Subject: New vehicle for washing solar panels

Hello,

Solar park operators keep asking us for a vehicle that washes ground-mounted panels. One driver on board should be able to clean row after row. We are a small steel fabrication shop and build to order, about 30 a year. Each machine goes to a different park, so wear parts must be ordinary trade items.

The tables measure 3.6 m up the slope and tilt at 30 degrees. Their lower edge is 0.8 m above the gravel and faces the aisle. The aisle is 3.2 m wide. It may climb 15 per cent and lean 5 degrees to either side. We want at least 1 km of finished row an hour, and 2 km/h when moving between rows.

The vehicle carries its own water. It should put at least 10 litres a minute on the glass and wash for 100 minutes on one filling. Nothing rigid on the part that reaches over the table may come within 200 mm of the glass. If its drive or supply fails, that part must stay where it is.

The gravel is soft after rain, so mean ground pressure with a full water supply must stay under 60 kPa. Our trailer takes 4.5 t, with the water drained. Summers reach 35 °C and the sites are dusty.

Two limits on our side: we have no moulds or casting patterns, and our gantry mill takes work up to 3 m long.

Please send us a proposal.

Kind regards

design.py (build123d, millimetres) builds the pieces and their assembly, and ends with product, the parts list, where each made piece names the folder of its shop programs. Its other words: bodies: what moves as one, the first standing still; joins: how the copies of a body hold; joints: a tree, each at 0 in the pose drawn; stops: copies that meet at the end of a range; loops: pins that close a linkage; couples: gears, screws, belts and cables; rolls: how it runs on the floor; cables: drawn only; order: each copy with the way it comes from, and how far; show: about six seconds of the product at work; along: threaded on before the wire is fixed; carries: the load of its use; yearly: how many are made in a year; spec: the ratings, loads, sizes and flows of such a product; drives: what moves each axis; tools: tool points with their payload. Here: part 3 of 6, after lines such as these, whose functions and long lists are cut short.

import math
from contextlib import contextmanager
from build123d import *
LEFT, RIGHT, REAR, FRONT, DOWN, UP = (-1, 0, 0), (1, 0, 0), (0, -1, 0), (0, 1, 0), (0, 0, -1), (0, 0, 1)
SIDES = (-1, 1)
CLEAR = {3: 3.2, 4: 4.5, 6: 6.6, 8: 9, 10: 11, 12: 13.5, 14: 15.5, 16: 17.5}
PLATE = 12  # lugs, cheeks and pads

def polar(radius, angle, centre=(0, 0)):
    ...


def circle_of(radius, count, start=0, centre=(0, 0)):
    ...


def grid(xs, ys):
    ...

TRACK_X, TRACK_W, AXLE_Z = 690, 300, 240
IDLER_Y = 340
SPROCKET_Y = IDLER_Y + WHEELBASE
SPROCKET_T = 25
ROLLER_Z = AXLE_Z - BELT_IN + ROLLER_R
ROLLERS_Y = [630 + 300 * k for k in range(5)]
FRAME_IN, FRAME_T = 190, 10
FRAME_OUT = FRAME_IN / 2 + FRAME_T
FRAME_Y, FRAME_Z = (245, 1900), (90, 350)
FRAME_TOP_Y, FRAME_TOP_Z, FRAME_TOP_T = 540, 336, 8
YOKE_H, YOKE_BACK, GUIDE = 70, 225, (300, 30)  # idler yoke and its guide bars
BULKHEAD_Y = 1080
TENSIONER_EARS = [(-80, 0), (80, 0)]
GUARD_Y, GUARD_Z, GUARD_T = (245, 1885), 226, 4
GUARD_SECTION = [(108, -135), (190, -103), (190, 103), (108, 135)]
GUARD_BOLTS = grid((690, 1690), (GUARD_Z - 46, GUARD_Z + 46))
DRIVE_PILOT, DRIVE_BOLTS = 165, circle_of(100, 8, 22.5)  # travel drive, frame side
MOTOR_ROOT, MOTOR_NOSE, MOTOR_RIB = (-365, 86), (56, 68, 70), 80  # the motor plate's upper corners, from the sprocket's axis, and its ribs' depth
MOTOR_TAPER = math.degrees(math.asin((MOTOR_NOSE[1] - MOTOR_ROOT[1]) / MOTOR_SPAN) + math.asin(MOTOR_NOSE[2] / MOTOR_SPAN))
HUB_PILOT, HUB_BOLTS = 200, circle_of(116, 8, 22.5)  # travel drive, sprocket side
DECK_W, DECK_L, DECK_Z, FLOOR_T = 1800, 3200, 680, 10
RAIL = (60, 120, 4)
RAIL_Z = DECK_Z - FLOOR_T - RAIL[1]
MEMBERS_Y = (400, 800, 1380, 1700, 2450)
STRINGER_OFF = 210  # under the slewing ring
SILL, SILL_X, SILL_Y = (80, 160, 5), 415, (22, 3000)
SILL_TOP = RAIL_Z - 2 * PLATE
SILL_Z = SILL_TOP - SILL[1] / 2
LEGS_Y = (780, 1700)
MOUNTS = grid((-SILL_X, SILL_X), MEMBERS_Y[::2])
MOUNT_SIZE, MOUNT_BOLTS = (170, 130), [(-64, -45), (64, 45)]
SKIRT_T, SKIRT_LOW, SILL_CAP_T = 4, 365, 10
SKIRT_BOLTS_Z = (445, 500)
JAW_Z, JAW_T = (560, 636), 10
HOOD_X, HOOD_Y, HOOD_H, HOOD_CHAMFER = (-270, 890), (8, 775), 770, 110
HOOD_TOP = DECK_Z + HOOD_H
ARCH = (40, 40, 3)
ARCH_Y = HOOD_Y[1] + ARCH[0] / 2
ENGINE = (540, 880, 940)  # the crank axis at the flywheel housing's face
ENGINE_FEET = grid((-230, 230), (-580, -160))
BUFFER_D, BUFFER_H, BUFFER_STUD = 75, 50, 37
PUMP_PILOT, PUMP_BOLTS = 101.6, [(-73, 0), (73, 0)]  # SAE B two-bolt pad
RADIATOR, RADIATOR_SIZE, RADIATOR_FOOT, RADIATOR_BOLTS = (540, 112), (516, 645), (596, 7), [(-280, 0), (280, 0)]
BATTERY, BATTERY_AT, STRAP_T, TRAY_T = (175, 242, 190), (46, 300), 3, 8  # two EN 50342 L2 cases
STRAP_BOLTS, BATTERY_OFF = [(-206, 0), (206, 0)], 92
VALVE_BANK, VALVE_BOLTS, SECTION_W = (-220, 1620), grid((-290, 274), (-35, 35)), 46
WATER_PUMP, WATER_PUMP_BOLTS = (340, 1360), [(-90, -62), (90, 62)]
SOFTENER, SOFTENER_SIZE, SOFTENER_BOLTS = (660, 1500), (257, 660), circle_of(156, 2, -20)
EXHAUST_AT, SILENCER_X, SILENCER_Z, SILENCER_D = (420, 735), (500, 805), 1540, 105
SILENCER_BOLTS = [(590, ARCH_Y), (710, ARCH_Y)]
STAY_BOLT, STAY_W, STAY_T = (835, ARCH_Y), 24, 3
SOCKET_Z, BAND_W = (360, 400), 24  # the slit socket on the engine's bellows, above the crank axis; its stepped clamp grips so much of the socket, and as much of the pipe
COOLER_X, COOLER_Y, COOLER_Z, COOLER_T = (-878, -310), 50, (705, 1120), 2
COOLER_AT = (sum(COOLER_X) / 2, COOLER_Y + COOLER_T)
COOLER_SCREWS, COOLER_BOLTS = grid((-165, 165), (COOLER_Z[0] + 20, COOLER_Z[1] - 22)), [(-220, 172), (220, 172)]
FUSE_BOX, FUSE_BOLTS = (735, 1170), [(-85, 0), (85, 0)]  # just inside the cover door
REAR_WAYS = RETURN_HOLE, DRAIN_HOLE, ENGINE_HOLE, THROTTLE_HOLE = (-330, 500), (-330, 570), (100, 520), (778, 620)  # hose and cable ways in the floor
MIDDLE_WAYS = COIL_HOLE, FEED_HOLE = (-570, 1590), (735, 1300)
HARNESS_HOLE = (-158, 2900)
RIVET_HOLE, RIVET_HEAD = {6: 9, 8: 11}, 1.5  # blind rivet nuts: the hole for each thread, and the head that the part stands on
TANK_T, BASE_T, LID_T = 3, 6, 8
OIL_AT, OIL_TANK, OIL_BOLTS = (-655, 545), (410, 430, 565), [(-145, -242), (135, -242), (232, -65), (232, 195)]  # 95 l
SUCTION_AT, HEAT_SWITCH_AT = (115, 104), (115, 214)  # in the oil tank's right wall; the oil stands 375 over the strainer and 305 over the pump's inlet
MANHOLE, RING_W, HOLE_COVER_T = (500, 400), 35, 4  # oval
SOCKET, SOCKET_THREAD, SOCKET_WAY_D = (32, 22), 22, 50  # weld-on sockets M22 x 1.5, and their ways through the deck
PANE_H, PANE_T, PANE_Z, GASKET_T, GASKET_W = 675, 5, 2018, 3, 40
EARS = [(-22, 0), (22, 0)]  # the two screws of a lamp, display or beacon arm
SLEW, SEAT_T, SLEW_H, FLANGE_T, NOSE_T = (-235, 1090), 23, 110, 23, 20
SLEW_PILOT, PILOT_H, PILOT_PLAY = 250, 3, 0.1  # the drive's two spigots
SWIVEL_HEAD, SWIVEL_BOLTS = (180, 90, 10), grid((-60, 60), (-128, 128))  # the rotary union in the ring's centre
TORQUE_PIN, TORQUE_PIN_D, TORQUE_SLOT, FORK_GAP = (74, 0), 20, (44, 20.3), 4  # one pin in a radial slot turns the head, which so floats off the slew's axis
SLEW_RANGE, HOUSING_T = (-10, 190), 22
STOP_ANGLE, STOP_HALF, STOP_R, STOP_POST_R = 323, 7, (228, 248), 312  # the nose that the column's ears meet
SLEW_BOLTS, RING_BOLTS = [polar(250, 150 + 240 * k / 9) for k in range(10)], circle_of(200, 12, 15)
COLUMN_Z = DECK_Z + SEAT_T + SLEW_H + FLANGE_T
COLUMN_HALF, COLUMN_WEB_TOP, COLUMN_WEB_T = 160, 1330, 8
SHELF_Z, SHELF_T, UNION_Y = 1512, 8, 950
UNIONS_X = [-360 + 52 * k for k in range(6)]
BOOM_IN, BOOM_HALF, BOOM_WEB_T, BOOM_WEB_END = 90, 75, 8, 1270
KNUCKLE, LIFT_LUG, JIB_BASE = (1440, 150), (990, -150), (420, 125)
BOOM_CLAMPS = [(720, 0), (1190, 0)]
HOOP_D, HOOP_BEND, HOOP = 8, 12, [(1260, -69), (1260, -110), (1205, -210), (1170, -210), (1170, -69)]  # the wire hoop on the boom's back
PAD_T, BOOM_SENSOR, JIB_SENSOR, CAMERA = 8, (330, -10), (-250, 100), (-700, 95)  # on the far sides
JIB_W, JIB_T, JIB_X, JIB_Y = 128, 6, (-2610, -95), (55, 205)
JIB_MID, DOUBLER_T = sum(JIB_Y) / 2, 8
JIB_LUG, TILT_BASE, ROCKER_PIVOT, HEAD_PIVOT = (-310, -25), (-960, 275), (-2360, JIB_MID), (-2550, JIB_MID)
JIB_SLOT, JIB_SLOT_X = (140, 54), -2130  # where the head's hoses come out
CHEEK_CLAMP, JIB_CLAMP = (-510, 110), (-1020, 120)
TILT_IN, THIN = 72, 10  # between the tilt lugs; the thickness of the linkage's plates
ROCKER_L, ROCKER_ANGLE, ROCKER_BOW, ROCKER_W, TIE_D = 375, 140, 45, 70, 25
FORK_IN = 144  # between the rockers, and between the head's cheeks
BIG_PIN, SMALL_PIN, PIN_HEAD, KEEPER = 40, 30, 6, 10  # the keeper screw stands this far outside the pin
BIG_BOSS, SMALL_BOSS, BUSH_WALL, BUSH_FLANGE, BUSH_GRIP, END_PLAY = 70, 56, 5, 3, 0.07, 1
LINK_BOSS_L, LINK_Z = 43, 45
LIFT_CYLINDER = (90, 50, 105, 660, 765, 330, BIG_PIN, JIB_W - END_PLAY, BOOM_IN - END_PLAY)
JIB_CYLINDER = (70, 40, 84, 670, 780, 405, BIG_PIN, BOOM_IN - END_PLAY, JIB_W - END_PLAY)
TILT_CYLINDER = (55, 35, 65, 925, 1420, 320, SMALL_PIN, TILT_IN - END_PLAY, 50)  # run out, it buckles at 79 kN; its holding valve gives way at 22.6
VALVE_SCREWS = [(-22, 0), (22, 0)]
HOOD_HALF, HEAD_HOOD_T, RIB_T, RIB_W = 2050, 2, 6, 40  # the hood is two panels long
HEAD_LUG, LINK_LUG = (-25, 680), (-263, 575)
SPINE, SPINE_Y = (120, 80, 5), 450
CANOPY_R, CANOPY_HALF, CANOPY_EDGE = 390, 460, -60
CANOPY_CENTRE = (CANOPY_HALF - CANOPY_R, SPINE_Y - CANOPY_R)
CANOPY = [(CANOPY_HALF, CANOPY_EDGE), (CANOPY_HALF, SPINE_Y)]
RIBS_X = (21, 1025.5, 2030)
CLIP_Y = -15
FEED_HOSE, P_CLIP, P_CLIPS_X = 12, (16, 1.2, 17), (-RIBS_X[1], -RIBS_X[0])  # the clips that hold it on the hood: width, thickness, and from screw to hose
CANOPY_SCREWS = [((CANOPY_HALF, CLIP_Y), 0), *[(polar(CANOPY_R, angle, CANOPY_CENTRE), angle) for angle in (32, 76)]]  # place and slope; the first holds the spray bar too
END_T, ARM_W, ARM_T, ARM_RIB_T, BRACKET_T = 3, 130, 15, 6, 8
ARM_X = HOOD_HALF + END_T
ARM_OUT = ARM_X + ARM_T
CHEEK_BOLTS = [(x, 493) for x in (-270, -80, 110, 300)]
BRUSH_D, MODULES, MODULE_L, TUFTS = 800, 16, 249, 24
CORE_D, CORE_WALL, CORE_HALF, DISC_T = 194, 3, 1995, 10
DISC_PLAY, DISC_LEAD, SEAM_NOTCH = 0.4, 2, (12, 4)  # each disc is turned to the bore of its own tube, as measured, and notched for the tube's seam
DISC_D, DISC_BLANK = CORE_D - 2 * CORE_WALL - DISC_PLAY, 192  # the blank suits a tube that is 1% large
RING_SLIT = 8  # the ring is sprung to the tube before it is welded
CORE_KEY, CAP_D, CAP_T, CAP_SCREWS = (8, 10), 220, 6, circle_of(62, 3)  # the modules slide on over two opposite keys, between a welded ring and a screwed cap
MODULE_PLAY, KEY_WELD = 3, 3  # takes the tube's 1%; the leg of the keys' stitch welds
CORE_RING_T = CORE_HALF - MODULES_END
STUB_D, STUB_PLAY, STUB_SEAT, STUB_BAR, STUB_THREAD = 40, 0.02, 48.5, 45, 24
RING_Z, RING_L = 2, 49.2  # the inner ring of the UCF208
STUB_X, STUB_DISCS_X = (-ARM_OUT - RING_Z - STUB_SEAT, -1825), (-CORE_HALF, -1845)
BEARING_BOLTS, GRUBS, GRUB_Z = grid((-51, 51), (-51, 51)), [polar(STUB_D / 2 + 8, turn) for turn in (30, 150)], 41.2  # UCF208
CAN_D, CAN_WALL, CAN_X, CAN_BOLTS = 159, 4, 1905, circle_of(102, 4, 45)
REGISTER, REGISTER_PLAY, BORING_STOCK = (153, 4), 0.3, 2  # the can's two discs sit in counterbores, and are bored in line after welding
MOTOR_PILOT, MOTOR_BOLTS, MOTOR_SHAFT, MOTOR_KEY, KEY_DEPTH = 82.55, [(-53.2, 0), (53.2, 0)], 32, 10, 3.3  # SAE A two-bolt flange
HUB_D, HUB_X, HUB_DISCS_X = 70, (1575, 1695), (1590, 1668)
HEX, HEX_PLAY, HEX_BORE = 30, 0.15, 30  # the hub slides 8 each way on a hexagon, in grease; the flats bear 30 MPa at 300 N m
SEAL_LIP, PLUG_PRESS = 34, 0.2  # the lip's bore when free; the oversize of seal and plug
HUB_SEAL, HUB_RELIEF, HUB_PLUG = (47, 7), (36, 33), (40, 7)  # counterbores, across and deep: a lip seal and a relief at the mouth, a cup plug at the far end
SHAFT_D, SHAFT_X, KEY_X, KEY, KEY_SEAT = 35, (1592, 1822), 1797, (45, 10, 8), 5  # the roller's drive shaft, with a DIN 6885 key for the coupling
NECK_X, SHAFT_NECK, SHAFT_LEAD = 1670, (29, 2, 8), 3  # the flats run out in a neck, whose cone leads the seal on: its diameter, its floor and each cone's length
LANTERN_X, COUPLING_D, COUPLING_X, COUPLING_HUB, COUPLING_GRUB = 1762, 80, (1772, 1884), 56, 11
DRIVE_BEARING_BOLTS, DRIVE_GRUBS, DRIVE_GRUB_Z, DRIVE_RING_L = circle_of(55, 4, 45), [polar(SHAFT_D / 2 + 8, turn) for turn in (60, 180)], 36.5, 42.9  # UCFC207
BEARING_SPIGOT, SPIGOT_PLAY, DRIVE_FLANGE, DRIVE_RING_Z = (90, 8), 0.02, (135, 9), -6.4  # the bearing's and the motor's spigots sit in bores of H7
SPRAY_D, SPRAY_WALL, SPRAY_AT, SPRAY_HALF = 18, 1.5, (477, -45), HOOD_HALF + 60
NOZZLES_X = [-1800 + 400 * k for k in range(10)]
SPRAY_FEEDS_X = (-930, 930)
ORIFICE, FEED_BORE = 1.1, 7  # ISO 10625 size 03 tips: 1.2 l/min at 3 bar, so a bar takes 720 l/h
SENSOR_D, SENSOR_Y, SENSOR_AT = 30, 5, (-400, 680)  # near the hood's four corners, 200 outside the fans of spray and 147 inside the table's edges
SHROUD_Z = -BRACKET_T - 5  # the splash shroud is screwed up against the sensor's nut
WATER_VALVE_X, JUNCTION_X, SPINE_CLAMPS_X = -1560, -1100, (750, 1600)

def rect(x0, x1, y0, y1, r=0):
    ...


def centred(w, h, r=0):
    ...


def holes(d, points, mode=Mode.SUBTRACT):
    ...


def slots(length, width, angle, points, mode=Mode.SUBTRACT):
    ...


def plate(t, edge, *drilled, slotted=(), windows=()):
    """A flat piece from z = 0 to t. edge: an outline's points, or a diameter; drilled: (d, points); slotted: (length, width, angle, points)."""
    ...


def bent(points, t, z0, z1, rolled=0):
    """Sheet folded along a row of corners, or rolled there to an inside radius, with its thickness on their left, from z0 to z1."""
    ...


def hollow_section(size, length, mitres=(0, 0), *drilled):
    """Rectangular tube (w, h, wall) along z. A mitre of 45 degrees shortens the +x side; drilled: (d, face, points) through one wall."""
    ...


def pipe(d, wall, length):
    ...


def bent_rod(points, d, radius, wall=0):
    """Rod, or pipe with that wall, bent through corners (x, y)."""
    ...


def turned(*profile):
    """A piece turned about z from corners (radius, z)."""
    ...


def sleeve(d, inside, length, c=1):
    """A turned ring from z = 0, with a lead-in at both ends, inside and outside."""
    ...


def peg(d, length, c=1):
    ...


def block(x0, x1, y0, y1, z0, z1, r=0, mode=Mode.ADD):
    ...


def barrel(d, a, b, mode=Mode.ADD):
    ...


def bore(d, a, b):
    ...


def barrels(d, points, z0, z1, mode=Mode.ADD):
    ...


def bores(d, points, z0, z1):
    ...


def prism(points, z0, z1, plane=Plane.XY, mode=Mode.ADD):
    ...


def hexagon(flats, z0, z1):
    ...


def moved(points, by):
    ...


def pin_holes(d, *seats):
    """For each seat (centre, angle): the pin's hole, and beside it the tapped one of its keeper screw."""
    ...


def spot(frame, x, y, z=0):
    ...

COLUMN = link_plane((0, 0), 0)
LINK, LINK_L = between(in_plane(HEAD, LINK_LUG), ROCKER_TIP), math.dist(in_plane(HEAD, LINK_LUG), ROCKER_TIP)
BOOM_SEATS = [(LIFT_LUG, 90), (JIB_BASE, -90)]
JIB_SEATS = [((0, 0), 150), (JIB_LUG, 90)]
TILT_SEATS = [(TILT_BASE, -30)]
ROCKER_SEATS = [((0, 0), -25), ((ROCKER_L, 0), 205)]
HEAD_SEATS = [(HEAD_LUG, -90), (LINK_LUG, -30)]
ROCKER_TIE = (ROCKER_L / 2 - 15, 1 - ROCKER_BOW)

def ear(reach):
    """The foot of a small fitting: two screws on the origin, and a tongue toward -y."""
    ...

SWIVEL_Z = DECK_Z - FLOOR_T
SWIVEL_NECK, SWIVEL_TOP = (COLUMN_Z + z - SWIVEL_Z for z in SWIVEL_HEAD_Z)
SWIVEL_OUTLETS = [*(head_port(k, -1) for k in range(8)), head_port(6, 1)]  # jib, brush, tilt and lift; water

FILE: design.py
def make_union_shelf():
    return plate(SHELF_T, rect(UNIONS_X[0] - 28, UNIONS_X[-1] + 28, UNION_Y - 28, SLEW[1] - JIB_W / 2 - PLATE, 3), (22.5, grid(UNIONS_X, [UNION_Y])))


def make_union():
    with BuildPart() as union:
        hexagon(27, 0, 12)
        barrel(22, (0, 0, -45), (0, 0, 0))
        barrel(22, (0, 0, 12), (0, 0, 95))
        hexagon(27, 22, 42)
    return union.part


def make_boom_side():
    h = BOOM_HALF
    edge = [(0, 0, h), (850, -h - 60, -60), (*LIFT_LUG, 50), (1130, -h - 60, -60), (1270, -15, 60), (1425, 45, 35), (*KNUCKLE, 62),
            (1220, h + 120, -120), (570, h + 60, -60), (*JIB_BASE, 48), (270, h + 60, -60)]
    return plate(PLATE, edge, (BIG_BOSS + 0.4, [(0, 0), KNUCKLE]), *pin_holes(BIG_PIN, *BOOM_SEATS), (8, BOOM_CLAMPS))


def make_boom_web():
    return plate(BOOM_WEB_T, rect(50, BOOM_WEB_END, -BOOM_IN / 2, BOOM_IN / 2))


def make_boom_cap():
    return plate(BOOM_WEB_T, centred(2 * BOOM_HALF - 14, BOOM_IN), (10, [(0, 0)]))


def make_boom_hoop():
    return bent_rod(HOOP, HOOP_D, HOOP_BEND)


def make_sensor_pad():
    return plate(PAD_T, rect(-36, 36, -28, 14, 4), (6, EARS))


def make_inclinometer():
    with BuildPart() as sensor:
        ear(24)
        block(-30, 30, -56, -12, 0, 26, 3)
    return sensor.part


def make_camera():
    with BuildPart() as camera:
        ear(24)
        block(-30, 30, -62, -12, 0, 50, 5)
        barrel(32, (-42, -37, 25), (-30, -37, 25))
    return camera.part


BIG_BOSS_L, SMALL_BOSS_L = JIB_W - END_PLAY - 2 * BUSH_FLANGE, FORK_IN - END_PLAY - 2 * BUSH_FLANGE


def make_boom_boss():
    return sleeve(BIG_BOSS, BIG_PIN + 2 * BUSH_WALL, BIG_BOSS_L)


def make_jib_boss():
    return sleeve(SMALL_BOSS, SMALL_PIN + 2 * BUSH_WALL, SMALL_BOSS_L)


def make_link_boss():
    return sleeve(SMALL_BOSS, SMALL_PIN + 2 * BUSH_WALL, LINK_BOSS_L)


def bush(d):
    b, r = d / 2, (d + BUSH_GRIP) / 2 + BUSH_WALL
    return turned((b + 1, -d), (r - 1, -d), (r, 1 - d), (r, 0), (r + 6, 0), (r + 6, BUSH_FLANGE), (b + 1, BUSH_FLANGE), (b, BUSH_FLANGE - 1), (b, 1 - d))


def make_big_bush():
    return bush(BIG_PIN)


def make_small_bush():
    return bush(SMALL_PIN)


PIN_PLAY, PIN_END, PIN_RELIEF, GREASE_DEPTH = 0.12, 4, (3.1, 1.55, 1.5), 56  # a pressed bush closes in by half of the play
WIDE_GRIP, NARROW_GRIP, FORK_GRIP, LUG_GRIP = JIB_W + 2 * PLATE, BOOM_IN + 2 * PLATE, FORK_IN + 2 * THIN, TILT_IN + 2 * THIN
TIP_OUTLETS = [side * (SMALL_BOSS_L - SMALL_PIN) / 2 - FORK_GRIP / 2 for side in (1, -1)]  # in the middle of each of the link's bushes
GREASE_GROOVE, EYE_NIPPLE = (1.5, 1), 30  # the ring groove's radius and depth; from the tilt rod's eye to its nipple's seat


def grease_way(d, mouth, outlet):
    """From a nipple at z = mouth along a pin's axis, and out through its side."""
    way = math.copysign(1, outlet - mouth)
    bore(9, (0, 0, mouth), (0, 0, outlet + 4 * way))
    bore(10, (0, 0, mouth), (0, 0, mouth + 10 * way))
    bore(4, (0, 0, outlet), (d, 0, outlet))


def pin(d, grip, outlet=None):
    """A headed pin, greased through its axis; the screw through its head keeps it in and from turning."""
    r, head, end = (d - PIN_PLAY) / 2, d / 2 + 2 * KEEPER, -grip - PIN_END
    wide, deep, corner = PIN_RELIEF
    with BuildPart() as piece:
        add(turned((0, end + 4), (2.3, end), (r - 2, end), (r, end + 2), (r, -wide), (r - deep, -wide), (r - deep, 0), (head, 0), (head, PIN_HEAD - 1), (head - 1, PIN_HEAD), (0, PIN_HEAD)))
        fillet(piece.edges().filter_by(GeomType.CIRCLE).filter_by(lambda edge: math.isclose(edge.radius, r - deep)), corner)
        grease_way(d, PIN_HEAD, outlet or -min(GREASE_DEPTH, grip / 2))
        bore(CLEAR[8], (d / 2 + KEEPER, 0, 0), (d / 2 + KEEPER, 0, PIN_HEAD))
    return piece.part


def make_boom_pin():
    return pin(BIG_PIN, WIDE_GRIP)


def make_cylinder_pin():
    return pin(BIG_PIN, NARROW_GRIP)


def make_linkage_pin():
    return pin(SMALL_PIN, FORK_GRIP)


def make_tilt_pin():
    return pin(SMALL_PIN, LUG_GRIP)


def make_tip_pin():
    """It carries three bearings. Each of the link's bushes is fed from its own end, and the rod's eye between them has its own nipple."""
    radius, deep = GREASE_GROOVE
    with BuildPart() as piece:
        add(pin(SMALL_PIN, FORK_GRIP, TIP_OUTLETS[0]))
        grease_way(SMALL_PIN, -FORK_GRIP - PIN_END, TIP_OUTLETS[1])
        with Locations(*[(0, 0, z) for z in TIP_OUTLETS]):
            Torus((SMALL_PIN - PIN_PLAY) / 2 + radius - deep, radius, rotation=(0, 0, 180), mode=Mode.SUBTRACT)
    return piece.part


def make_grease_nipple():
    with BuildPart() as nipple:
        add(turned((0, -5.5), (5, -5.5), (5, 0), (3, 0), (3, 4), (2.2, 6), (3.25, 8), (2, 10.5), (0, 10.5)))
        hexagon(11, 0, 3)
    return nipple.part


def jib_half():
    section = [(JIB_Y[1], 0), (JIB_Y[1], JIB_W / 2), (JIB_Y[0], JIB_W / 2), (JIB_Y[0], 0)]
    with BuildPart() as half:
        add(Plane.YZ * bent(section, JIB_T, *JIB_X))
        bores(SMALL_BOSS + 0.4, [ROCKER_PIVOT, HEAD_PIVOT], 0, JIB_W)
        with BuildSketch(Plane.XZ.offset(-JIB_Y[0])):
            slots(*JIB_SLOT, 0, [(JIB_SLOT_X, 0)], Mode.ADD)
        extrude(amount=JIB_T, both=True, mode=Mode.SUBTRACT)
    return half.part


def make_near_jib_half():
    with BuildPart() as half:
        add(jib_half())
        bores(8, [JIB_CLAMP], 0, JIB_W)
    return half.part


def make_far_jib_half():
    with BuildPart() as half:
        add(jib_half())
        mirror(about=Plane.XY, mode=Mode.REPLACE)
    return half.part


def make_jib_cap():
    return plate(JIB_T, centred(JIB_W - 6, JIB_Y[1] - JIB_Y[0] - 6, 12), (8, [(0, -50)]))


def make_jib_doubler():
    return plate(DOUBLER_T, rect(-360, JIB_X[1] - 8, -45, 45, 10))


def make_jib_cheek():
    edge = [(-935, 70, 12), (-825, 0, 14), (-440, -74, -60), (*JIB_LUG, 54), (-140, -92, -10), (-116, -110, 10), (-78, -110, 10), (-54, -84, -10), (0, 0, 62), (-108, 176, 12), (-560, 176, 12), (-925, 96, 12)]
    return plate(PLATE, edge, *pin_holes(BIG_PIN, *JIB_SEATS), (8, [CHEEK_CLAMP]))


def make_tilt_lug():
    x = TILT_BASE[0]
    return plate(THIN, [(x - 55, JIB_Y[1]), (x + 140, JIB_Y[1]), (*TILT_BASE, 40)], *pin_holes(SMALL_PIN, *TILT_SEATS))


def make_rocker():
    with BuildPart() as rocker:
        with BuildSketch():
            SlotArc(Edge.make_three_point_arc((0, 0), (ROCKER_L / 2, -ROCKER_BOW), (ROCKER_L, 0)), ROCKER_W)
            for d, points in pin_holes(SMALL_PIN, *ROCKER_SEATS):
                holes(d, points)
            holes(TIE_D + 0.4, [ROCKER_TIE])
        extrude(amount=THIN)
    return rocker.part


def make_rocker_tie():
    return peg(TIE_D, FORK_GRIP - 6)

def make_link_plate():
    return plate(THIN, [(0, 0, 39), (LINK_L, 0, 39)], (SMALL_BOSS + 0.4, [(0, 0), (LINK_L, 0)]))


def cylinder_barrel(size):
    inside, rod, tube, gland, _, _, d, eye, _ = size
    with BuildPart() as piece:
        add(Rot(0, 90, 0) * turned((0, d + 6), (tube / 2 - 6, d + 6), (tube / 2, d + 12), (tube / 2, gland - 42), (tube / 2 + 2, gland - 40), (tube / 2 + 2, gland - 3),
                                   (tube / 2 - 1, gland), (rod / 2 + 0.05, gland), (rod / 2 + 0.05, gland - 50), (inside / 2, gland - 50), (inside / 2, 65), (0, 65)))
        barrel(d + 26, (0, 0, -eye / 2), (0, 0, eye / 2))
        barrel(d + 8, (0, 0, 0), (d + 8, 0, 0))
        block(gland * 0.6 - 40, gland * 0.6 + 40, -18, 18, inside / 2 + 1, tube / 2 + 12)  # the holding valve's pad
        barrels(22, [(100, 0), (gland - 70, 0)], inside / 2 + 1, tube / 2 + 28)  # G 3/8 elbows
        bore(d, (0, 0, -eye), (0, 0, eye))
        bores(6, moved(VALVE_SCREWS, (gland * 0.6, 0)), tube / 2, tube / 2 + 12)
    return piece.part


def cylinder_rod(size):
    inside, rod, _, _, closed, _, d, _, eye = size
    with BuildPart() as piece:
        barrel(inside - 0.1, (65 - closed, 0, 0), (110 - closed, 0, 0))
        barrel(rod, (65 - closed, 0, 0), (0, 0, 0))
        barrel(d + 26, (0, 0, -eye / 2), (0, 0, eye / 2))
        bore(d, (0, 0, -eye), (0, 0, eye))
    return piece.part


def make_lift_barrel():
    return cylinder_barrel(LIFT_CYLINDER)


def make_lift_rod():
    return cylinder_rod(LIFT_CYLINDER)


def make_jib_barrel():
    return cylinder_barrel(JIB_CYLINDER)


def make_jib_rod():
    return cylinder_rod(JIB_CYLINDER)


def make_tilt_barrel():
    return cylinder_barrel(TILT_CYLINDER)


def make_tilt_rod():
    with BuildPart() as rod:
        add(cylinder_rod(TILT_CYLINDER))
        barrel(18, (SMALL_PIN / 2 + 5, 0, 0), (EYE_NIPPLE, 0, 0))
        bore(10, (EYE_NIPPLE, 0, 0), (EYE_NIPPLE - 8, 0, 0))
        bore(4, (EYE_NIPPLE, 0, 0), (0, 0, 0))
    return rod.part


def make_holding_valve():
    with BuildPart() as valve:
        block(-48, 48, -34, 34, 0, 30, 2)
        for x in (-28, 28):
            barrel(20, (x, -52, 15), (x, 46, 15))  # cartridges and ports
        bores(CLEAR[6], VALVE_SCREWS, 0, 30)
    return valve.part


HOSE, CLAMP_WAYS, CLAMP_H = 16, grid((-17, 17), (12, 34)), 46


def make_hose_clamp():
    with BuildPart() as clamp:
        block(-14, 14, -30, 30, 0, CLAMP_H, 2)
        for y, z in CLAMP_WAYS:
            bore(HOSE, (-14, y, z), (14, y, z))
        bore(CLEAR[8], (0, 0, 0), (0, 0, CLAMP_H))
    return clamp.part


# ---- Head
WATER_VALVE_BOLTS = [(-72, 0), (72, 0)]


def make_spine():
    screws = [(0, SPINE[1] / 2, ARM_X + x) for x in (*SPINE_CLAMPS_X, *(unit + dx for unit in (WATER_VALVE_X, JUNCTION_X) for dx, _ in WATER_VALVE_BOLTS))]
    return hollow_section(SPINE, 2 * ARM_X, (0, 0), (RIVET_HOLE[8], FRONT, screws))


def make_spine_pad():
    return plate(PLATE, rect(CHEEK_BOLTS[0][0] - 45, CHEEK_BOLTS[-1][0] + 45, 464, 522, 4), (10, CHEEK_BOLTS))


def make_head_cheek():
    edge = [(CHEEK_BOLTS[0][0] - 40, 474, 10), (CHEEK_BOLTS[-1][0] + 45, 474, 10), (335, 575, 22), (30, 715, 28), (*HEAD_LUG, 56), (-170, 700, -60), (*LINK_LUG, 46)]
    return plate(THIN, edge, *pin_holes(SMALL_PIN, *HEAD_SEATS), (CLEAR[10], CHEEK_BOLTS))


def canopy_screw(point, angle, x=0):
    """On the ribs' outer face; x counts along the hood."""
    return Location(Plane((*point, x), x_dir=UP, z_dir=(*polar(1, angle), 0)))


def make_rib():
    with BuildPart() as rib:
        add(bent([*CANOPY, (0.5, SPINE_Y)], RIB_T, -RIB_W / 2, RIB_W / 2, CANOPY_R - RIB_T))
        with Locations(*[canopy_screw(*screw) for screw in CANOPY_SCREWS]):
            Cylinder(3, 2 * RIB_T + 2, mode=Mode.SUBTRACT)
    return rib.part


def make_hood_panel():
    with BuildPart() as hood:
        add(bent([(SPINE[0] / 2 + 2, SPINE_Y), *CANOPY[::-1]], HEAD_HOOD_T, 1, HOOD_HALF, CANOPY_R))
        with Locations(*[canopy_screw(*screw, x) for screw in CANOPY_SCREWS for x in RIBS_X]):
            Cylinder(4, 4 * HEAD_HOOD_T, mode=Mode.SUBTRACT)
    return hood.part


def make_end_sheet():
    half = [(112, CANOPY_EDGE), CANOPY[0], (*CANOPY_CENTRE, CANOPY_R)]
    return plate(END_T, [*half, *[(-p[0], *p[1:]) for p in half[::-1]], (0, 0, -112)])


def arm(*drilled, slotted=()):
    top = SPINE_Y + SPINE[1] + 4
    return plate(ARM_T, [(0, 0, 125), (ARM_W / 2, 380), (ARM_W / 2 - 8, top - 8, 8), (8 - ARM_W / 2, top - 8, 8), (-ARM_W / 2, 380)], *drilled, slotted=slotted)


def make_bearing_arm():
    return arm((14, BEARING_BOLTS), slotted=[(256, 56, 90, [(0, -100)])])  # the roller drops out through the slot


def make_motor_arm():
    return arm((CAN_D + 2, [(0, 0)]), (12, CAN_BOLTS))


def make_arm_rib():
    return plate(ARM_RIB_T, [(0, 135), (16, 135), (38, 380), (48, 490, 40), (0, 530)])


def make_sensor_bracket():
    y = SENSOR_AT[1]
    return plate(BRACKET_T, [(0, 360), (36, 372, 12), (20, y + 8, 20), (*SENSOR_AT, 28), (-20, y - 68, -20)], (SENSOR_D + 0.5, [SENSOR_AT]))


def make_gap_sensor():
    with BuildPart() as sensor:
        barrel(SENSOR_D, (0, 0, -62), (0, 0, 22))
        hexagon(36, 0, 6)
        barrel(14, (0, 0, 22), (0, 0, 40))  # M12 plug
    return sensor.part


def make_sensor_shroud():
    r = SENSOR_D / 2
    return turned((r, SHROUD_Z), (r, -62), (38, -150), (40, -150), (r + 4, -62), (r + 4, SHROUD_Z))


def make_core_tube():
    with BuildPart() as core:
        add(pipe(CORE_D, CORE_WALL, 2 * CORE_HALF))
        for disc in (STUB_DISCS_X[1], *HUB_DISCS_X):
            z = CORE_HALF + disc + DISC_T / 2
            for x, y in circle_of(CORE_D, 4):
                bore(10, (0, 0, z), (x, y, z))  # for plug welds into the inner discs
    return core.part


def disc_blank(*drilled):
    wide, deep = SEAM_NOTCH
    with BuildPart() as blank:
        add(plate(DISC_T, DISC_BLANK, *drilled))
        block(DISC_D / 2 - deep, DISC_BLANK, -wide / 2, wide / 2, 0, DISC_T, mode=Mode.SUBTRACT)
    return blank.part


def core_disc(inside, *drilled):
    """Its rim is turned, with a lead-in on either face."""
    r = DISC_D / 2
    with BuildPart() as disc:
        add(disc_blank((inside, [(0, 0)]), *drilled))
        add(turned((0, 0), (r - DISC_LEAD, 0), (r, DISC_LEAD), (r, DISC_T - DISC_LEAD), (r - DISC_LEAD, DISC_T), (0, DISC_T)), mode=Mode.INTERSECT)
    return disc.part


def make_stub_disc():
    return core_disc(STUB_BAR + 0.3, (8, CAP_SCREWS))


def make_core_key():
    with BuildPart() as key:
        prism(centred(*CORE_KEY), 0, MODULES * MODULE_L - 4)
    return key.part


def make_core_ring():
    with BuildPart() as ring:
        add(plate(CORE_RING_T, CAP_D, (CORE_D + 0.4, [(0, 0)])))
        block(0, CAP_D, -RING_SLIT / 2, RING_SLIT / 2, 0, CORE_RING_T, mode=Mode.SUBTRACT)
    return ring.part


def make_core_cap():
    return plate(CAP_T, CAP_D, (STUB_BAR + 18, [(0, 0)]), (CLEAR[8], CAP_SCREWS))


def make_stub_washer():
    return plate(CAP_T, 50, (CLEAR[12], [(0, 0)]))


def make_stub_shaft():
    seat, r, length = (STUB_D - STUB_PLAY) / 2, STUB_BAR / 2, STUB_X[1] - STUB_X[0]
    with BuildPart() as stub:
        add(turned((0, 0), (seat - 1.5, 0), (seat, 1.5), (seat, STUB_SEAT), (r, STUB_SEAT), (r, length - 1), (r - 1, length), (0, length)))
        bore(12, (0, 0, 0), (0, 0, STUB_THREAD))
        bore(10.2, (0, 0, 0), (0, 0, STUB_THREAD + 5))
    return stub.part


def make_hub_disc():
    return core_disc(HUB_D + 0.3)


def keyway(d, z0, z1):
    """DIN 6885, in a bore of d."""
    block(0, d / 2 + KEY_DEPTH, -MOTOR_KEY / 2, MOTOR_KEY / 2, z0, z1, mode=Mode.SUBTRACT)


def make_drive_hub():
    """The hexagon is broached after the discs are welded on."""
    length = HUB_X[1] - HUB_X[0]
    with BuildPart() as hub:
        add(sleeve(HUB_D, HEX_BORE, length))
        for (d, deep), place in ((HUB_PLUG, Pos()), (HUB_SEAL, Pos(0, 0, length) * Rot(180, 0, 0))):
            add(place * turned((0, 0), (d / 2 + 1, 0), (d / 2, 1), (d / 2, deep), (0, deep)), mode=Mode.SUBTRACT)
        bore(HUB_RELIEF[0], (0, 0, length), (0, 0, length - HUB_RELIEF[1]))
        with BuildSketch():
            RegularPolygon((HEX + HEX_PLAY) / 2, 6, major_radius=False)
        extrude(amount=length, mode=Mode.SUBTRACT)
    return hub.part


def make_hub_plug():
    r, deep = (HUB_PLUG[0] + PLUG_PRESS) / 2, HUB_PLUG[1]
    return turned((0, -deep), (r - 1, -deep), (r, 1 - deep), (r, 0), (r - 1.5, 0), (r - 1.5, 1.5 - deep), (0, 1.5 - deep))


def make_hub_seal():
    r, deep, clear = (HUB_SEAL[0] + PLUG_PRESS) / 2, HUB_SEAL[1], SHAFT_D / 2 + 0.6
    return turned((clear, 0), (r - 0.6, 0), (r, 0.6), (r, deep), (clear, deep), (SEAL_LIP / 2, deep - 3), (SEAL_LIP / 2, 2))


def make_drive_shaft():
    r, length, neck = (SHAFT_D - STUB_PLAY) / 2, SHAFT_X[1] - SHAFT_X[0], NECK_X - SHAFT_X[0]
    root, half, cone = SHAFT_NECK[0] / 2, SHAFT_NECK[1] / 2, SHAFT_NECK[2]
    with BuildPart() as shaft:
        add(turned((0, 0), (r - SHAFT_LEAD, 0), (r, SHAFT_LEAD), (r, neck - half - cone), (root, neck - half), (root, neck + half), (r, neck + half + cone),
                   (r, length - 1), (r - 1, length), (0, length)))
        with BuildSketch():
            Circle(SHAFT_D)
            RegularPolygon(HEX / 2, 6, major_radius=False, mode=Mode.SUBTRACT)
        extrude(amount=neck, mode=Mode.SUBTRACT)
        with BuildSketch(Plane.YZ.offset(SHAFT_D / 2 - KEY_SEAT)):
            slots(*KEY[:2], 90, [(0, KEY_X - SHAFT_X[0])], Mode.ADD)
        extrude(amount=KEY_SEAT, mode=Mode.SUBTRACT)
    return shaft.part


def make_shaft_key():
    with BuildPart() as key:
        with BuildSketch():
            SlotOverall(KEY[0] - 0.2, KEY[1] - 0.02)
        extrude(amount=KEY[2])
    return key.part


def make_coupling():
    length, shaft_end = COUPLING_X[1] - COUPLING_X[0], SHAFT_X[1] - COUPLING_X[0]
    with BuildPart() as coupling:
        barrel(COUPLING_HUB, (0, 0, 0), (0, 0, length))
        barrel(COUPLING_D, (0, 0, 22), (0, 0, length - 22))
        for d, z0, z1 in ((SHAFT_D, 0, shaft_end), (MOTOR_SHAFT, length - 54, length)):
            bore(d, (0, 0, z0), (0, 0, z1))
            keyway(d, z0, z1)
        bore(8, (0, 0, COUPLING_GRUB), (0, COUPLING_HUB, COUPLING_GRUB))
    return coupling.part


def registered_pipe(length, *ends):
    """ends: the z of each end that is counterbored for a disc."""
    d, deep = REGISTER
    with BuildPart() as tube:
        add(pipe(CAN_D, CAN_WALL, length))
        for z in ends:
            bore(d, (0, 0, z - deep), (0, 0, z + deep))
    return tube.part


LANTERN_L, CAN_L = CAN_X - PLATE - LANTERN_X + 2 * REGISTER[1], ARM_OUT - CAN_X + REGISTER[1]


def make_lantern_tube():
    return registered_pipe(LANTERN_L, 0, LANTERN_L)


def can_disc(pilot, bolts, stock=0):
    return plate(PLATE, REGISTER[0] - REGISTER_PLAY, (pilot - stock, [(0, 0)]), (12, bolts))


def make_lantern_end():
    return can_disc(BEARING_SPIGOT[0], DRIVE_BEARING_BOLTS)


def make_can_tube():
    return registered_pipe(CAN_L, 0)


def make_can_floor():
    return can_disc(MOTOR_PILOT, MOTOR_BOLTS)


def make_can_flange():
    return plate(THIN, 240, (CAN_D - 2 * CAN_WALL, [(0, 0)]), (CLEAR[12], CAN_BOLTS))


def make_brush_motor():
    with BuildPart() as motor:
        prism([(-53.2, 0, 13), (0, -2, 46), (53.2, 0, 13), (0, 2, 46)], 0, 14)
        barrel(MOTOR_PILOT - SPIGOT_PLAY, (0, 0, -8), (0, 0, 0))
        barrel(80, (0, 0, 14), (0, 0, 170))
        barrels(26, [(0, -20), (0, 20)], 170, 184)  # G 1/2 end ports
        bores(CLEAR[12], MOTOR_BOLTS, 0, 14)
        bore(35.1, (0, 0, -8), (0, 0, 80))
        bore(50, (0, 0, 19.9), (0, 0, 80))
    return motor.part


def make_motor_shaft():
    with BuildPart() as shaft:
        barrel(35, (0, 0, -20), (0, 0, 20))
        barrel(48, (0, 0, 20), (0, 0, 80))  # between its thrust bearings
        barrel(MOTOR_SHAFT - 0.02, (0, 0, -73), (0, 0, -20))
        block(0, MOTOR_SHAFT / 2 + 3, 0.02 - MOTOR_KEY / 2, MOTOR_KEY / 2 - 0.02, -69, -24)
    return shaft.part


def inner_ring(d, inside, length, grubs, z):
    with BuildPart() as ring:
        add(sleeve(d, inside, length, 0.6))
        for x, y in grubs:
            bore(8, (0, 0, z), (x, y, z))
    return ring.part


def make_bearing_housing():
    with BuildPart() as housing:
        prism(centred(130, 130, 14), 0, 16)
        add(turned((0, 16), (49.5, 16), (46, 36), (0, 36)))
        bore(51.9, (0, 0, 0), (0, 0, 36))
        bores(16, BEARING_BOLTS, 0, 16)
    return housing.part


def make_bearing_ring():
    return inner_ring(51.8, STUB_D, RING_L, GRUBS, GRUB_Z)


def make_drive_bearing_housing():
    spigot, deep, (rim, foot) = BEARING_SPIGOT[0] - SPIGOT_PLAY, BEARING_SPIGOT[1], DRIVE_FLANGE
    with BuildPart() as housing:
        add(turned((23.45, -deep), (spigot / 2 - 1, -deep), (spigot / 2, 1 - deep), (spigot / 2, 0), (rim / 2, 0), (rim / 2, foot), (41, foot), (38, 26), (23.45, 26)))
        bores(14, DRIVE_BEARING_BOLTS, 0, foot)
    return housing.part


def make_drive_bearing_ring():
    return inner_ring(46.8, SHAFT_D, DRIVE_RING_L, DRIVE_GRUBS, DRIVE_GRUB_Z)


def make_bristle_module():
    rings, root, tip = 4, CORE_D / 2 + 18, BRUSH_D / 2 - 2
    pitch = MODULE_L / rings
    tuft = Solid.make_loft([Wire.make_polygon([(r, -w, -h), (r, w, -h), (r, w, h), (r, -w, h)]) for r, w, h in ((root - 4, 6, 12), (tip, 30, 26))], True)
    with BuildPart() as module:
        barrel(2 * root, (0, 0, 0), (0, 0, MODULE_L))
        add([Pos(0, 0, (ring + 0.5) * pitch) * Rot(0, 0, 360 / TUFTS * (k + ring * 3 / 8)) * tuft for ring in range(rings) for k in range(TUFTS)])
        bore(CORE_D + MODULE_PLAY, (0, 0, 0), (0, 0, MODULE_L))
        for reach, half in ((CORE_D / 2 + CORE_KEY[0] + 2, CORE_KEY[1] / 2 + 0.5), (CORE_D / 2 + KEY_WELD + 1.5, CORE_KEY[1] / 2 + KEY_WELD + 1.5)):  # keyways, and room for the welds
            block(-reach, reach, -half, half, 0, MODULE_L, mode=Mode.SUBTRACT)
        add([Rot(0, 0, 45 + 90 * k) * Solid.make_box(3, 1, MODULE_L, Plane((CORE_D / 2 + 0.1, -0.5, 0))) for k in range(4)])  # thin lips give way to the tube, and centre the module
    return module.part


def make_spray_bar():
    with BuildPart() as bar:
        add(Pos(0, 0, -SPRAY_HALF) * pipe(SPRAY_D, SPRAY_WALL, 2 * SPRAY_HALF))
        for z in NOZZLES_X:
            bore(6, (0, 0, z), (0, -SPRAY_D, z))
        for z in SPRAY_FEEDS_X:
            bore(8, (0, 0, z), (0, SPRAY_D, z))
    return bar.part


def saddle(spout, *passage):
    """passage: (d, how far from the pipe's axis)."""
    with BuildPart() as body:
        barrel(SPRAY_D + 8, (0, 0, -12), (0, 0, 12))
        add(Rot(90, 0, 0) * turned((0, 0), *spout))
        bore(SPRAY_D, (0, 0, -12), (0, 0, 12))
        for d, depth in passage:
            bore(d, (0, 0, 0), (0, -depth, 0))
    return body.part


def make_nozzle():
    return saddle([(8, 0), (8, 58), (11, 58), (11, 74), (5, 74), (4, 82), (0, 82)], (5, 80), (ORIFICE, 82))


def make_feed_saddle():
    return saddle([(8, 0), (8, 20), (5, 20), (5, 40), (0, 40)], (FEED_BORE, 40))


def make_bar_cap():
    return turned((SPRAY_D / 2, -7), (SPRAY_D / 2 + 3, -7), (SPRAY_D / 2 + 3, 5), (0, 5), (0, 0), (SPRAY_D / 2, 0))


def make_bar_clip():
    wall, screw = CANOPY_HALF + HEAD_HOOD_T - SPRAY_AT[0], CLIP_Y - SPRAY_AT[1]
    with BuildPart() as clip:
        barrel(SPRAY_D + 8, (0, 0, -9), (0, 0, 9))
        block(wall, wall + 5, -6, screw + 9, -9, 9)
        bore(SPRAY_D, (0, 0, -9), (0, 0, 9))
        bore(CLEAR[6], (wall, screw, 0), (wall + 5, screw, 0))
    return clip.part


def make_p_clip():
    wide, t, off = P_CLIP
    ends = [(side * wide / 2, off, FEED_HOSE / 2 + t) for side in SIDES]
    with BuildPart() as clip:
        block(-wide / 2, wide / 2, -wide / 2, off, 0, t)
        barrel(FEED_HOSE + 2 * t, *ends)
        bore(FEED_HOSE, *ends)
        bore(CLEAR[6], (0, 0, 0), (0, 0, t))
    return clip.part


def make_water_valve():
    with BuildPart() as valve:
        block(-86, 86, -22, 22, 0, 9)
        block(-55, 55, -24, 24, 5, 42, 3)
        barrels(36, [(-26, 0), (26, 0)], 42, 82)  # coils
        for side, dx in grid(SIDES, (-12, 12)):  # each coil has both of its tails toward one bar
            barrel(16, (26 * side + dx, 0, 24), (26 * side + dx, -40 * side, 24))
        bores(CLEAR[8], WATER_VALVE_BOLTS, 0, 9)
    return valve.part


def make_junction_box():
    with BuildPart() as box:
        block(-86, 86, -14, 14, 0, 9)
        block(-55, 55, -20, 20, 0, 34, 3)
        bores(CLEAR[8], WATER_VALVE_BOLTS, 0, 9)
    return box.part


# ---- Standard fasteners: the origin is under the head, the shank points to -z.
# Every screw in a tapped hole is set with medium threadlocker, which also seals those in the oil tank's lid; it is not drawn
FLATS = {6: (10, 4), 8: (13, 5.3), 10: (16, 6.4), 12: (18, 7.5), 14: (21, 8.8), 16: (24, 10)}
CAP_HEADS = {3: (5.5, 2.5), 4: (7, 3), 6: (10, 5), 8: (13, 6), 12: (18, 10), 14: (21, 12)}


def make_bolt(d, length):
    with BuildPart() as bolt:
        barrel(d, (0, 0, -length), (0, 0, 0))
        prism(circle_of(FLATS[d][0] / math.sqrt(3), 6), 0, FLATS[d][1])
    return bolt.part


def make_cap_screw(d, length):
    with BuildPart() as screw:
        barrel(d, (0, 0, -length), (0, 0, 0))
        barrel(CAP_HEADS[d][0], (0, 0, 0), (0, 0, d))
        prism(circle_of(CAP_HEADS[d][1] / math.sqrt(3), 6), d / 2, d, mode=Mode.SUBTRACT)
    return screw.part


def make_button_screw(d, length):
    with BuildPart() as screw:
        add(turned((0, -length), (d / 2, -length), (d / 2, 0), (0.875 * d, 0), (0.875 * d, 0.08 * d), (0.7 * d, 0.35 * d), (0.4 * d, 0.55 * d), (0, 0.55 * d)))
        prism(circle_of(d / 1.5 / math.sqrt(3), 6), 0.2 * d, d, mode=Mode.SUBTRACT)
    return screw.part


def make_set_screw(d, length):
    with BuildPart() as screw:
        add(turned((0, -length), (d / 2 - 1.2, -length), (d / 2, 1.2 - length), (d / 2, 0), (0, 0)))
        prism(circle_of(d / 2 / math.sqrt(3), 6), -3, 0, mode=Mode.SUBTRACT)
    return screw.part


def make_rivet_nut(d, length):
    """As it is before its neck is folded behind the wall"""
    r, head, neck, threaded = RIVET_HOLE[d] / 2 - 0.05, {6: 6.5, 8: 8}[d], {6: 3.6, 8: 4.5}[d], {6: 6.5, 8: 8}[d]
    end = RIVET_HEAD - length
    return turned((d / 2, end), (r, end), (r, 0), (head, 0), (head, RIVET_HEAD), (neck, RIVET_HEAD), (neck, end + threaded), (d / 2, end + threaded))


def make_nut(d, flats, height):
    with BuildPart() as nut:
        prism(circle_of(flats / math.sqrt(3), 6), 0, height)
        bore(d, (0, 0, 0), (0, 0, height))
    return nut.part


# ---- Where each copy stands, the body that it moves with, what joins it, and the order of work
PLACES, BODIES, JOINS, BENCHES = {}, {"carrier": []}, [], [[]]


def at(point, z=UP, x=None):
    return Location(Plane(point, x_dir=x or (RIGHT if abs(z[0]) < 0.9 else FRONT), z_dir=z))


def flat(points, z, way=UP):
    return [at((x, y, z), way) for x, y in points]


def across(y, x=0, z=0):
    """For outlines in (x, z); the thickness lies toward the engine end."""
    return at((x, y, z), REAR)


def along(x, y=0, z=0):
    """For outlines in (y, z); the thickness lies to the right."""
    return at((x, y, z), RIGHT)


def on(frame, points, z=0):
    return [frame * Pos(x, y, z) for x, y in points]


def toward(frame, *way):
    return [round(v, 4) for v in (Vector(spot(frame, *way)) - frame.position).normalized()]


FLIP = Rot(180, 0, 0)


def lay(name, places, body="carrier", **joins):
    """Copies of a piece; weld=[...], press=[...] and so on join each of them to each of those."""
    places = places if isinstance(places, list) else [places]
    first = len(PLACES.setdefault(name, [])) + 1
    PLACES[name] += places
    copies = [f"{name}-{first + k}" for k in range(len(places))]
    BODIES.setdefault(body, []).extend(copies)
    JOINS.extend([a, b, kind] for kind, others in joins.items() for a in copies for b in others)
    return copies


def pair(kind, copies, others):
    """Joins each copy to its own one of the others."""
    JOINS.extend([a, others[k * len(others) // len(copies)], kind] for k, a in enumerate(copies))
    return copies


def put(copies, way=None, travel=None, **more):
    BENCHES[-1].append({"put": list(copies), **({"from": list(way), "travel": travel or 600} if way else {}), **more})
    return copies


def fit(name, places, way=None, travel=None, body="carrier", **joins):
    return put(lay(name, places, body, **joins), way, travel)


def drive_in(name, places, travel=60, body="carrier", singly=False):
    """Screws, nuts and bushes go in along their own axes; those that point one way go in together, unless they stand round something."""
    copies, ways = lay(name, places, body), [tuple(toward(place, 0, 0, 1)) for place in places]
    for way in dict.fromkeys(ways):
        batch = [copy for copy, own in zip(copies, ways) if own == way]
        for step in [[copy] for copy in batch] if singly else [batch]:
            put(step, way, travel)
    return copies


@contextmanager
def group(name, way=None, travel=None, **more):
    """What is put inside is built aside first, and then goes in as one."""
    BENCHES.append([])
    yield
    steps = BENCHES.pop()
    BENCHES[-1].append({"group": name, "steps": steps})
    put([f"@{name}"], way, travel, **more)


def rivet_nuts(name, places, wall, body="carrier", travel=30):
    """Gives the places on their heads, where the screwed part lies."""
    pair("crimp", drive_in(name, places, travel, body), wall)
    return [place * Pos(0, 0, RIVET_HEAD) for place in places]


# Undercarriage, MAG welded in a jig
HANDS = {-1: "left", 1: "right"}
axle = lambda side, y, z=AXLE_Z: at((side * TRACK_X, y, z), (side, 0, 0), FRONT)
sills = fit("Sill", at((-SILL_X, SILL_Y[0], SILL_Z), FRONT))
tubes = fit("Cross tube", [at((SILL[0] / 2 - SILL_X, y, SILL_Z), RIGHT) for y in LEGS_Y], RIGHT, weld=sills)
sills += fit("Sill", at((SILL_X, SILL_Y[0], SILL_Z), FRONT), RIGHT, weld=tubes)
pair("weld", fit("Sill cap", [across(SILL_Y[0], side * SILL_X, SILL_Z) for side in SIDES], REAR), sills)
pair("weld", fit("Mount plate", flat(MOUNTS, SILL_TOP), UP), sills)
for side, sill in zip(SIDES, sills):
    x, out = side * TRACK_X, (side, 0, 0)
    legs = fit("Leg", [at((0, y + dy + side * PLATE / 2, 0), (0, -side, 0), out) for y in LEGS_Y for dy in (-34, 34)], out, weld=[sill])
    with group(f"{HANDS[side]} track frame", out):
        walls = fit("Frame side", along(x - side * (FRAME_OUT - FRAME_T / 2) - FRAME_T / 2), weld=legs)
        top = fit("Frame top", Pos(x, 0, FRAME_TOP_Z), out, weld=walls)
        bulkhead = fit("Bulkhead", across(BULKHEAD_Y + PLATE, x, AXLE_Z), out, weld=walls + top)
        walls += fit("Frame side", along(x + side * (FRAME_OUT - FRAME_T / 2) - FRAME_T / 2), out, weld=top + bulkhead)
        guides = [at((x + wall * (FRAME_IN - GUIDE[1]) / 2 + GUIDE[1] / 2, FRAME_Y[0] + 10, AXLE_Z + level * (YOKE_H + 1 + PLATE) / 2 - PLATE / 2), UP, FRONT)
                  for wall in (-side, side) for level in SIDES]
        pair("weld", fit("Guide bar", guides, REAR), walls)
        end = fit("Frame end", across(FRAME_Y[1] + PLATE, x), FRONT, weld=walls + top)
        mount = fit("Motor plate", along(x - side * (FRAME_OUT + PLATE / 2) - PLATE / 2, SPROCKET_Y, AXLE_Z), (-side, 0, 0), weld=walls[:1] + end)
        roots = [at((x - side * (FRAME_OUT + PLATE), SPROCKET_Y + MOTOR_ROOT[0], AXLE_Z + level * (MOTOR_ROOT[1] - PLATE / 2)), (0, 0, side), FRONT) for level in SIDES]
        fit("Motor rib", [root * Rot(0, -side * level * MOTOR_TAPER, 0) * Pos(2, 0, -PLATE / 2) for level, root in zip(SIDES, roots)], (-side, 0, 0), weld=mount)
        fit("Guard spacer", [at((x + side * FRAME_OUT, y, z), out) for y, z in GUARD_BOLTS], out, weld=walls[1:])

# Running gear
for side, hand in HANDS.items():
    out, idler, drive = (side, 0, 0), axle(side, IDLER_Y), axle(side, SPROCKET_Y)
    with group(f"{hand} idler", REAR):
        put(lay("Idler yoke", idler) + lay("Idler wheel", idler, f"{hand} idler"))
        spring = at((side * TRACK_X, IDLER_Y + YOKE_BACK, AXLE_Z), FRONT)
        fit("Tensioner", spring, FRONT)
        drive_in("Bolt M12x25", on(spring, TENSIONER_EARS, PLATE))
    drive_in("Bolt M12x25", on(at((side * TRACK_X, BULKHEAD_Y + PLATE, AXLE_Z), FRONT), TENSIONER_EARS))
    for k, y in enumerate(ROLLERS_Y):
        put(lay("Roller shaft", axle(side, y, ROLLER_Z)) + lay("Roller shell", axle(side, y, ROLLER_Z), f"{hand} roller {k + 1}"), DOWN)
    drive_in("Bolt M16x40", [axle(side, y, ROLLER_Z) * turn * Pos(0, 0, FRAME_OUT) for turn in (Pos(), FLIP) for y in ROLLERS_Y])
    put(lay("Travel motor", drive) + lay("Travel hub", drive, f"{hand} sprocket"), out)
    drive_in("Bolt M14x35", on(drive * FLIP, DRIVE_BOLTS, FRAME_OUT + PLATE), 160, singly=True)
    fit("Sprocket", drive, out, body=f"{hand} sprocket")
    drive_in("Cap screw M14x45", on(drive, HUB_BOLTS, SPROCKET_T / 2), body=f"{hand} sprocket")
    put(lay("Rubber track", along(side * TRACK_X, IDLER_Y, AXLE_Z)), in_place="wound")  # endless: it is levered on with the idler let back
    with group(f"{hand} guard", out):
        section = at((side * TRACK_X, 0, GUARD_Z), FRONT, out)
        guard = fit("Track guard", section)
        for y, way in ((GUARD_Y[0] - GUARD_T, REAR), (GUARD_Y[1], FRONT)):
            fit("Guard end", section * Pos(0, 0, y), way, weld=guard)
    drive_in("Bolt M12x25", [at((side * (TRACK_X + GUARD_SECTION[1][0]), y, z), out) for y, z in GUARD_BOLTS])

# Deck
with group("deck", UP):
    z, x = RAIL_Z + RAIL[1] / 2, (DECK_W - RAIL[0]) / 2
    rails = fit("Side rail", at((-x, 0, z), FRONT, RIGHT))
    floor, beams = Pos(0, 0, DECK_Z - FLOOR_T), [at((RAIL[0] - DECK_W / 2, y, z), RIGHT) for y in MEMBERS_Y]
    members = fit("Cross member", beams[:1] + beams[3:], RIGHT, weld=rails)
    with group("slew table", RIGHT, 1900):  # welded first and then faced, while it still fits the gantry
        table = fit("Cross member", beams[1:3], weld=rails)
        stringers = fit("Stringer", [at((SLEW[0] + side * STRINGER_OFF, MEMBERS_Y[1] + RAIL[0] / 2, z), FRONT) for side in SIDES], DOWN, weld=table)
        middle_floor = fit("Middle floor", floor, UP, weld=rails + table + stringers + members[1:2])
        fit("Slew seat", Pos(*SLEW, DECK_Z), UP, weld=middle_floor)
        stop = Pos(*SLEW) * Rot(0, 0, STOP_ANGLE)
        post = fit("Stop post", stop * Pos(STOP_POST_R, 0, DECK_Z), UP, weld=middle_floor)
    members[1:1] = table
    rails += fit("Side rail", at((x, 0, z), FRONT, LEFT), RIGHT, weld=members + middle_floor)
    ends = fit("End rail", at((-DECK_W / 2, RAIL[0] / 2, z), RIGHT, FRONT), REAR, weld=rails)
    ends += fit("End rail", at((-DECK_W / 2, DECK_L - RAIL[0] / 2, z), RIGHT, REAR), FRONT, weld=rails)
    fit("Step", along(6 - DECK_W / 2), DOWN, weld=rails[:1])
    pair("weld", fit("Mount pad", flat(MOUNTS, RAIL_Z - PLATE), DOWN), members[::2] * 2)
    fit("Tow jaw", flat([(0, 0)], JAW_Z[0]) + flat([(0, 0)], JAW_Z[1]), REAR, weld=ends[:1])
    rear_floor = fit("Rear floor", floor, UP, weld=rails + ends[:1] + members[:2])
    front_floor = fit("Front floor", floor, UP, weld=rails + ends[1:] + members[3:])
    fit("Stop nose", stop * Pos(0, 0, COLUMN_Z - FLANGE_T), UP, weld=post)
    posts = fit("Arch post", [at((x - side * ARCH[0] / 2, ARCH_Y, DECK_Z), UP, (-side, 0, 0)) for side, x in zip(SIDES, HOOD_X)], UP, weld=rear_floor)
    arch = fit("Arch top", at((HOOD_X[0], ARCH_Y, HOOD_TOP - ARCH[0] / 2), RIGHT, DOWN), UP, weld=posts)
    fit("Arch panel", across(ARCH_Y + 8), REAR, 900, weld=posts[:1] + arch)
drive_in("Bolt M12x25", flat([p for mount in MOUNTS for p in moved(MOUNT_BOLTS, mount)], SILL_TOP, DOWN))
drive_in("Floor grommet", flat([*REAR_WAYS, *MIDDLE_WAYS], DECK_Z), singly=True)
drive_in("Harness grommet", flat([HARNESS_HOLE], DECK_Z))
*SILENCER_SEATS, STAY_SEAT = rivet_nuts("Rivet nut M8", flat([*SILENCER_BOLTS, STAY_BOLT], HOOD_TOP), arch)
fit("Skirt", across(SILL_Y[0] - SILL_CAP_T), REAR)
drive_in("Bolt M10x16", on(across(SILL_Y[0] - SILL_CAP_T - SKIRT_T), grid((-SILL_X, SILL_X), SKIRT_BOLTS_Z)))


def bolt_down(points, origin=(0, 0), foot=7):
    drive_in("Bolt M10x16" if foot + FLOOR_T <= 16 else "Bolt M10x20", flat(moved(points, origin), DECK_Z + foot))


# Slewing drive and column
slew = Pos(*SLEW, DECK_Z + SEAT_T)
put(lay("Slew housing", slew) + lay("Slew ring", slew, "column"), path=[[0, 0, PILOT_H + 1], [0, 90, 0], [0, 0, 900]])
drive_in("Bolt M16x40", on(slew, SLEW_BOLTS, HOUSING_T))
SWIVEL = Pos(*SLEW, SWIVEL_Z)
put(lay("Swivel body", SWIVEL) + lay("Swivel core", SWIVEL, "column"), DOWN)
drive_in("Bolt M10x16", on(SWIVEL * FLIP, SWIVEL_BOLTS, 7), singly=True)

with group("column", UP):
    flange = fit("Column flange", Pos(*SLEW, COLUMN_Z - FLANGE_T), body="column")
    webs = fit("Column web", [along(SLEW[0] + side * (COLUMN_HALF - COLUMN_WEB_T / 2) - COLUMN_WEB_T / 2, SLEW[1]) for side in SIDES], UP, body="column", weld=flange)
    fork = fit("Torque fork", SWIVEL * Pos(0, 0, SWIVEL_TOP + FORK_GAP), UP, body="column", weld=webs[1:])
    cheeks = fit("Column cheek", [COLUMN * Pos(0, 0, z) for z in (JIB_W / 2, -JIB_W / 2 - PLATE)], UP, body="column", weld=flange + webs + fork)
    fit("Union shelf", Pos(0, 0, SHELF_Z), REAR, body="column", weld=cheeks[:1])
drive_in("Bolt M16x45", flat(moved(RING_BOLTS, SLEW), COLUMN_Z), body="column", singly=True)
drive_in("Port adaptor", [SWIVEL * outlet for outlet in SWIVEL_OUTLETS], body="column")

# Power pack
BATTERIES_X = [BATTERY_AT[0] + side * BATTERY_OFF for side in SIDES]
fit("Battery tray", Pos(*BATTERY_AT, DECK_Z), UP)
batteries = fit("Battery", flat(grid(BATTERIES_X, BATTERY_AT[1:]), DECK_Z), UP)
fit("Battery strap", across(BATTERY_AT[1], BATTERY_AT[0], DECK_Z + TRAY_T), UP)
drive_in("Bolt M10x25", flat(moved(STRAP_BOLTS, BATTERY_AT), DECK_Z + TRAY_T + STRAP_T))
POLES_Y = (BATTERY_AT[1] - 95, BATTERY_AT[1] + 95)
fit("Terminal fuse", Pos(BATTERIES_X[1], POLES_Y[1], DECK_Z + BATTERY[2]), UP, clamp=batteries[1:])
BUFFERS = moved(ENGINE_FEET, ENGINE)
fit("Rubber mount", flat(BUFFERS, DECK_Z), UP)
drive_in("Lock nut M12", flat(BUFFERS, DECK_Z - FLOOR_T, DOWN), singly=True)
with group("power pack", path=[[0, 0, BUFFER_STUD + 3], [0, -1400, 0]]):
    engine = fit("Engine", Pos(*ENGINE))
    band = fit("Exhaust clamp", Pos(*EXHAUST_AT, ENGINE[2] + SOCKET_Z[1]), UP, 60, clamp=engine)
    fit("Gear pump", at(ENGINE, FRONT), FRONT)
    drive_in("Bolt M12x30", on(at(ENGINE, FRONT), PUMP_BOLTS, 14))
drive_in("Lock nut M12", flat(moved(ENGINE_FEET, ENGINE), DECK_Z + BUFFER_H + 8))
for name, centre, bolts, way in (("Radiator", RADIATOR, RADIATOR_BOLTS, REAR), ("Valve bank", VALVE_BANK, VALVE_BOLTS, UP), ("Water pump", WATER_PUMP, WATER_PUMP_BOLTS, UP),
                                 ("Softener", SOFTENER, SOFTENER_BOLTS, UP), ("Oil cooler", COOLER_AT, COOLER_BOLTS, UP), ("Fuse box", FUSE_BOX, FUSE_BOLTS, UP)):
    fit(name, Pos(*centre, DECK_Z), way)
    bolt_down(bolts, centre)
fit("Cooler cover", at((COOLER_AT[0], COOLER_Y, sum(COOLER_Z) / 2), FRONT, LEFT), REAR)
drive_in("Bolt M8x16", on(across(COOLER_Y, COOLER_AT[0]), COOLER_SCREWS))


def sockets(places, wall, *fittings):
    """A weld-on socket at each place, and what is screwed into it."""
    for place, name in zip(places, fittings):
        fit("Tank socket", place, toward(place, 0, 0, 1), weld=wall)
        drive_in(name, [place * Pos(0, 0, SOCKET[1])], 200)


def close_hole(name, bolts, place):
    for part, z in (("gasket", PLATE), ("cover", PLATE + GASKET_T)):
        fit(f"{name} {part}", place * Pos(0, 0, z), toward(place, 0, 0, 1))
    drive_in("Bolt M8x16", on(place, bolts, PLATE + GASKET_T + HOLE_COVER_T))


# Oil and fuel tanks, seam welded
SUCTION, HEAT_SWITCH = (Pos(*OIL_AT, DECK_Z + BASE_T) * along(OIL_TANK[0] / 2, *point) for point in (SUCTION_AT, HEAT_SWITCH_AT))
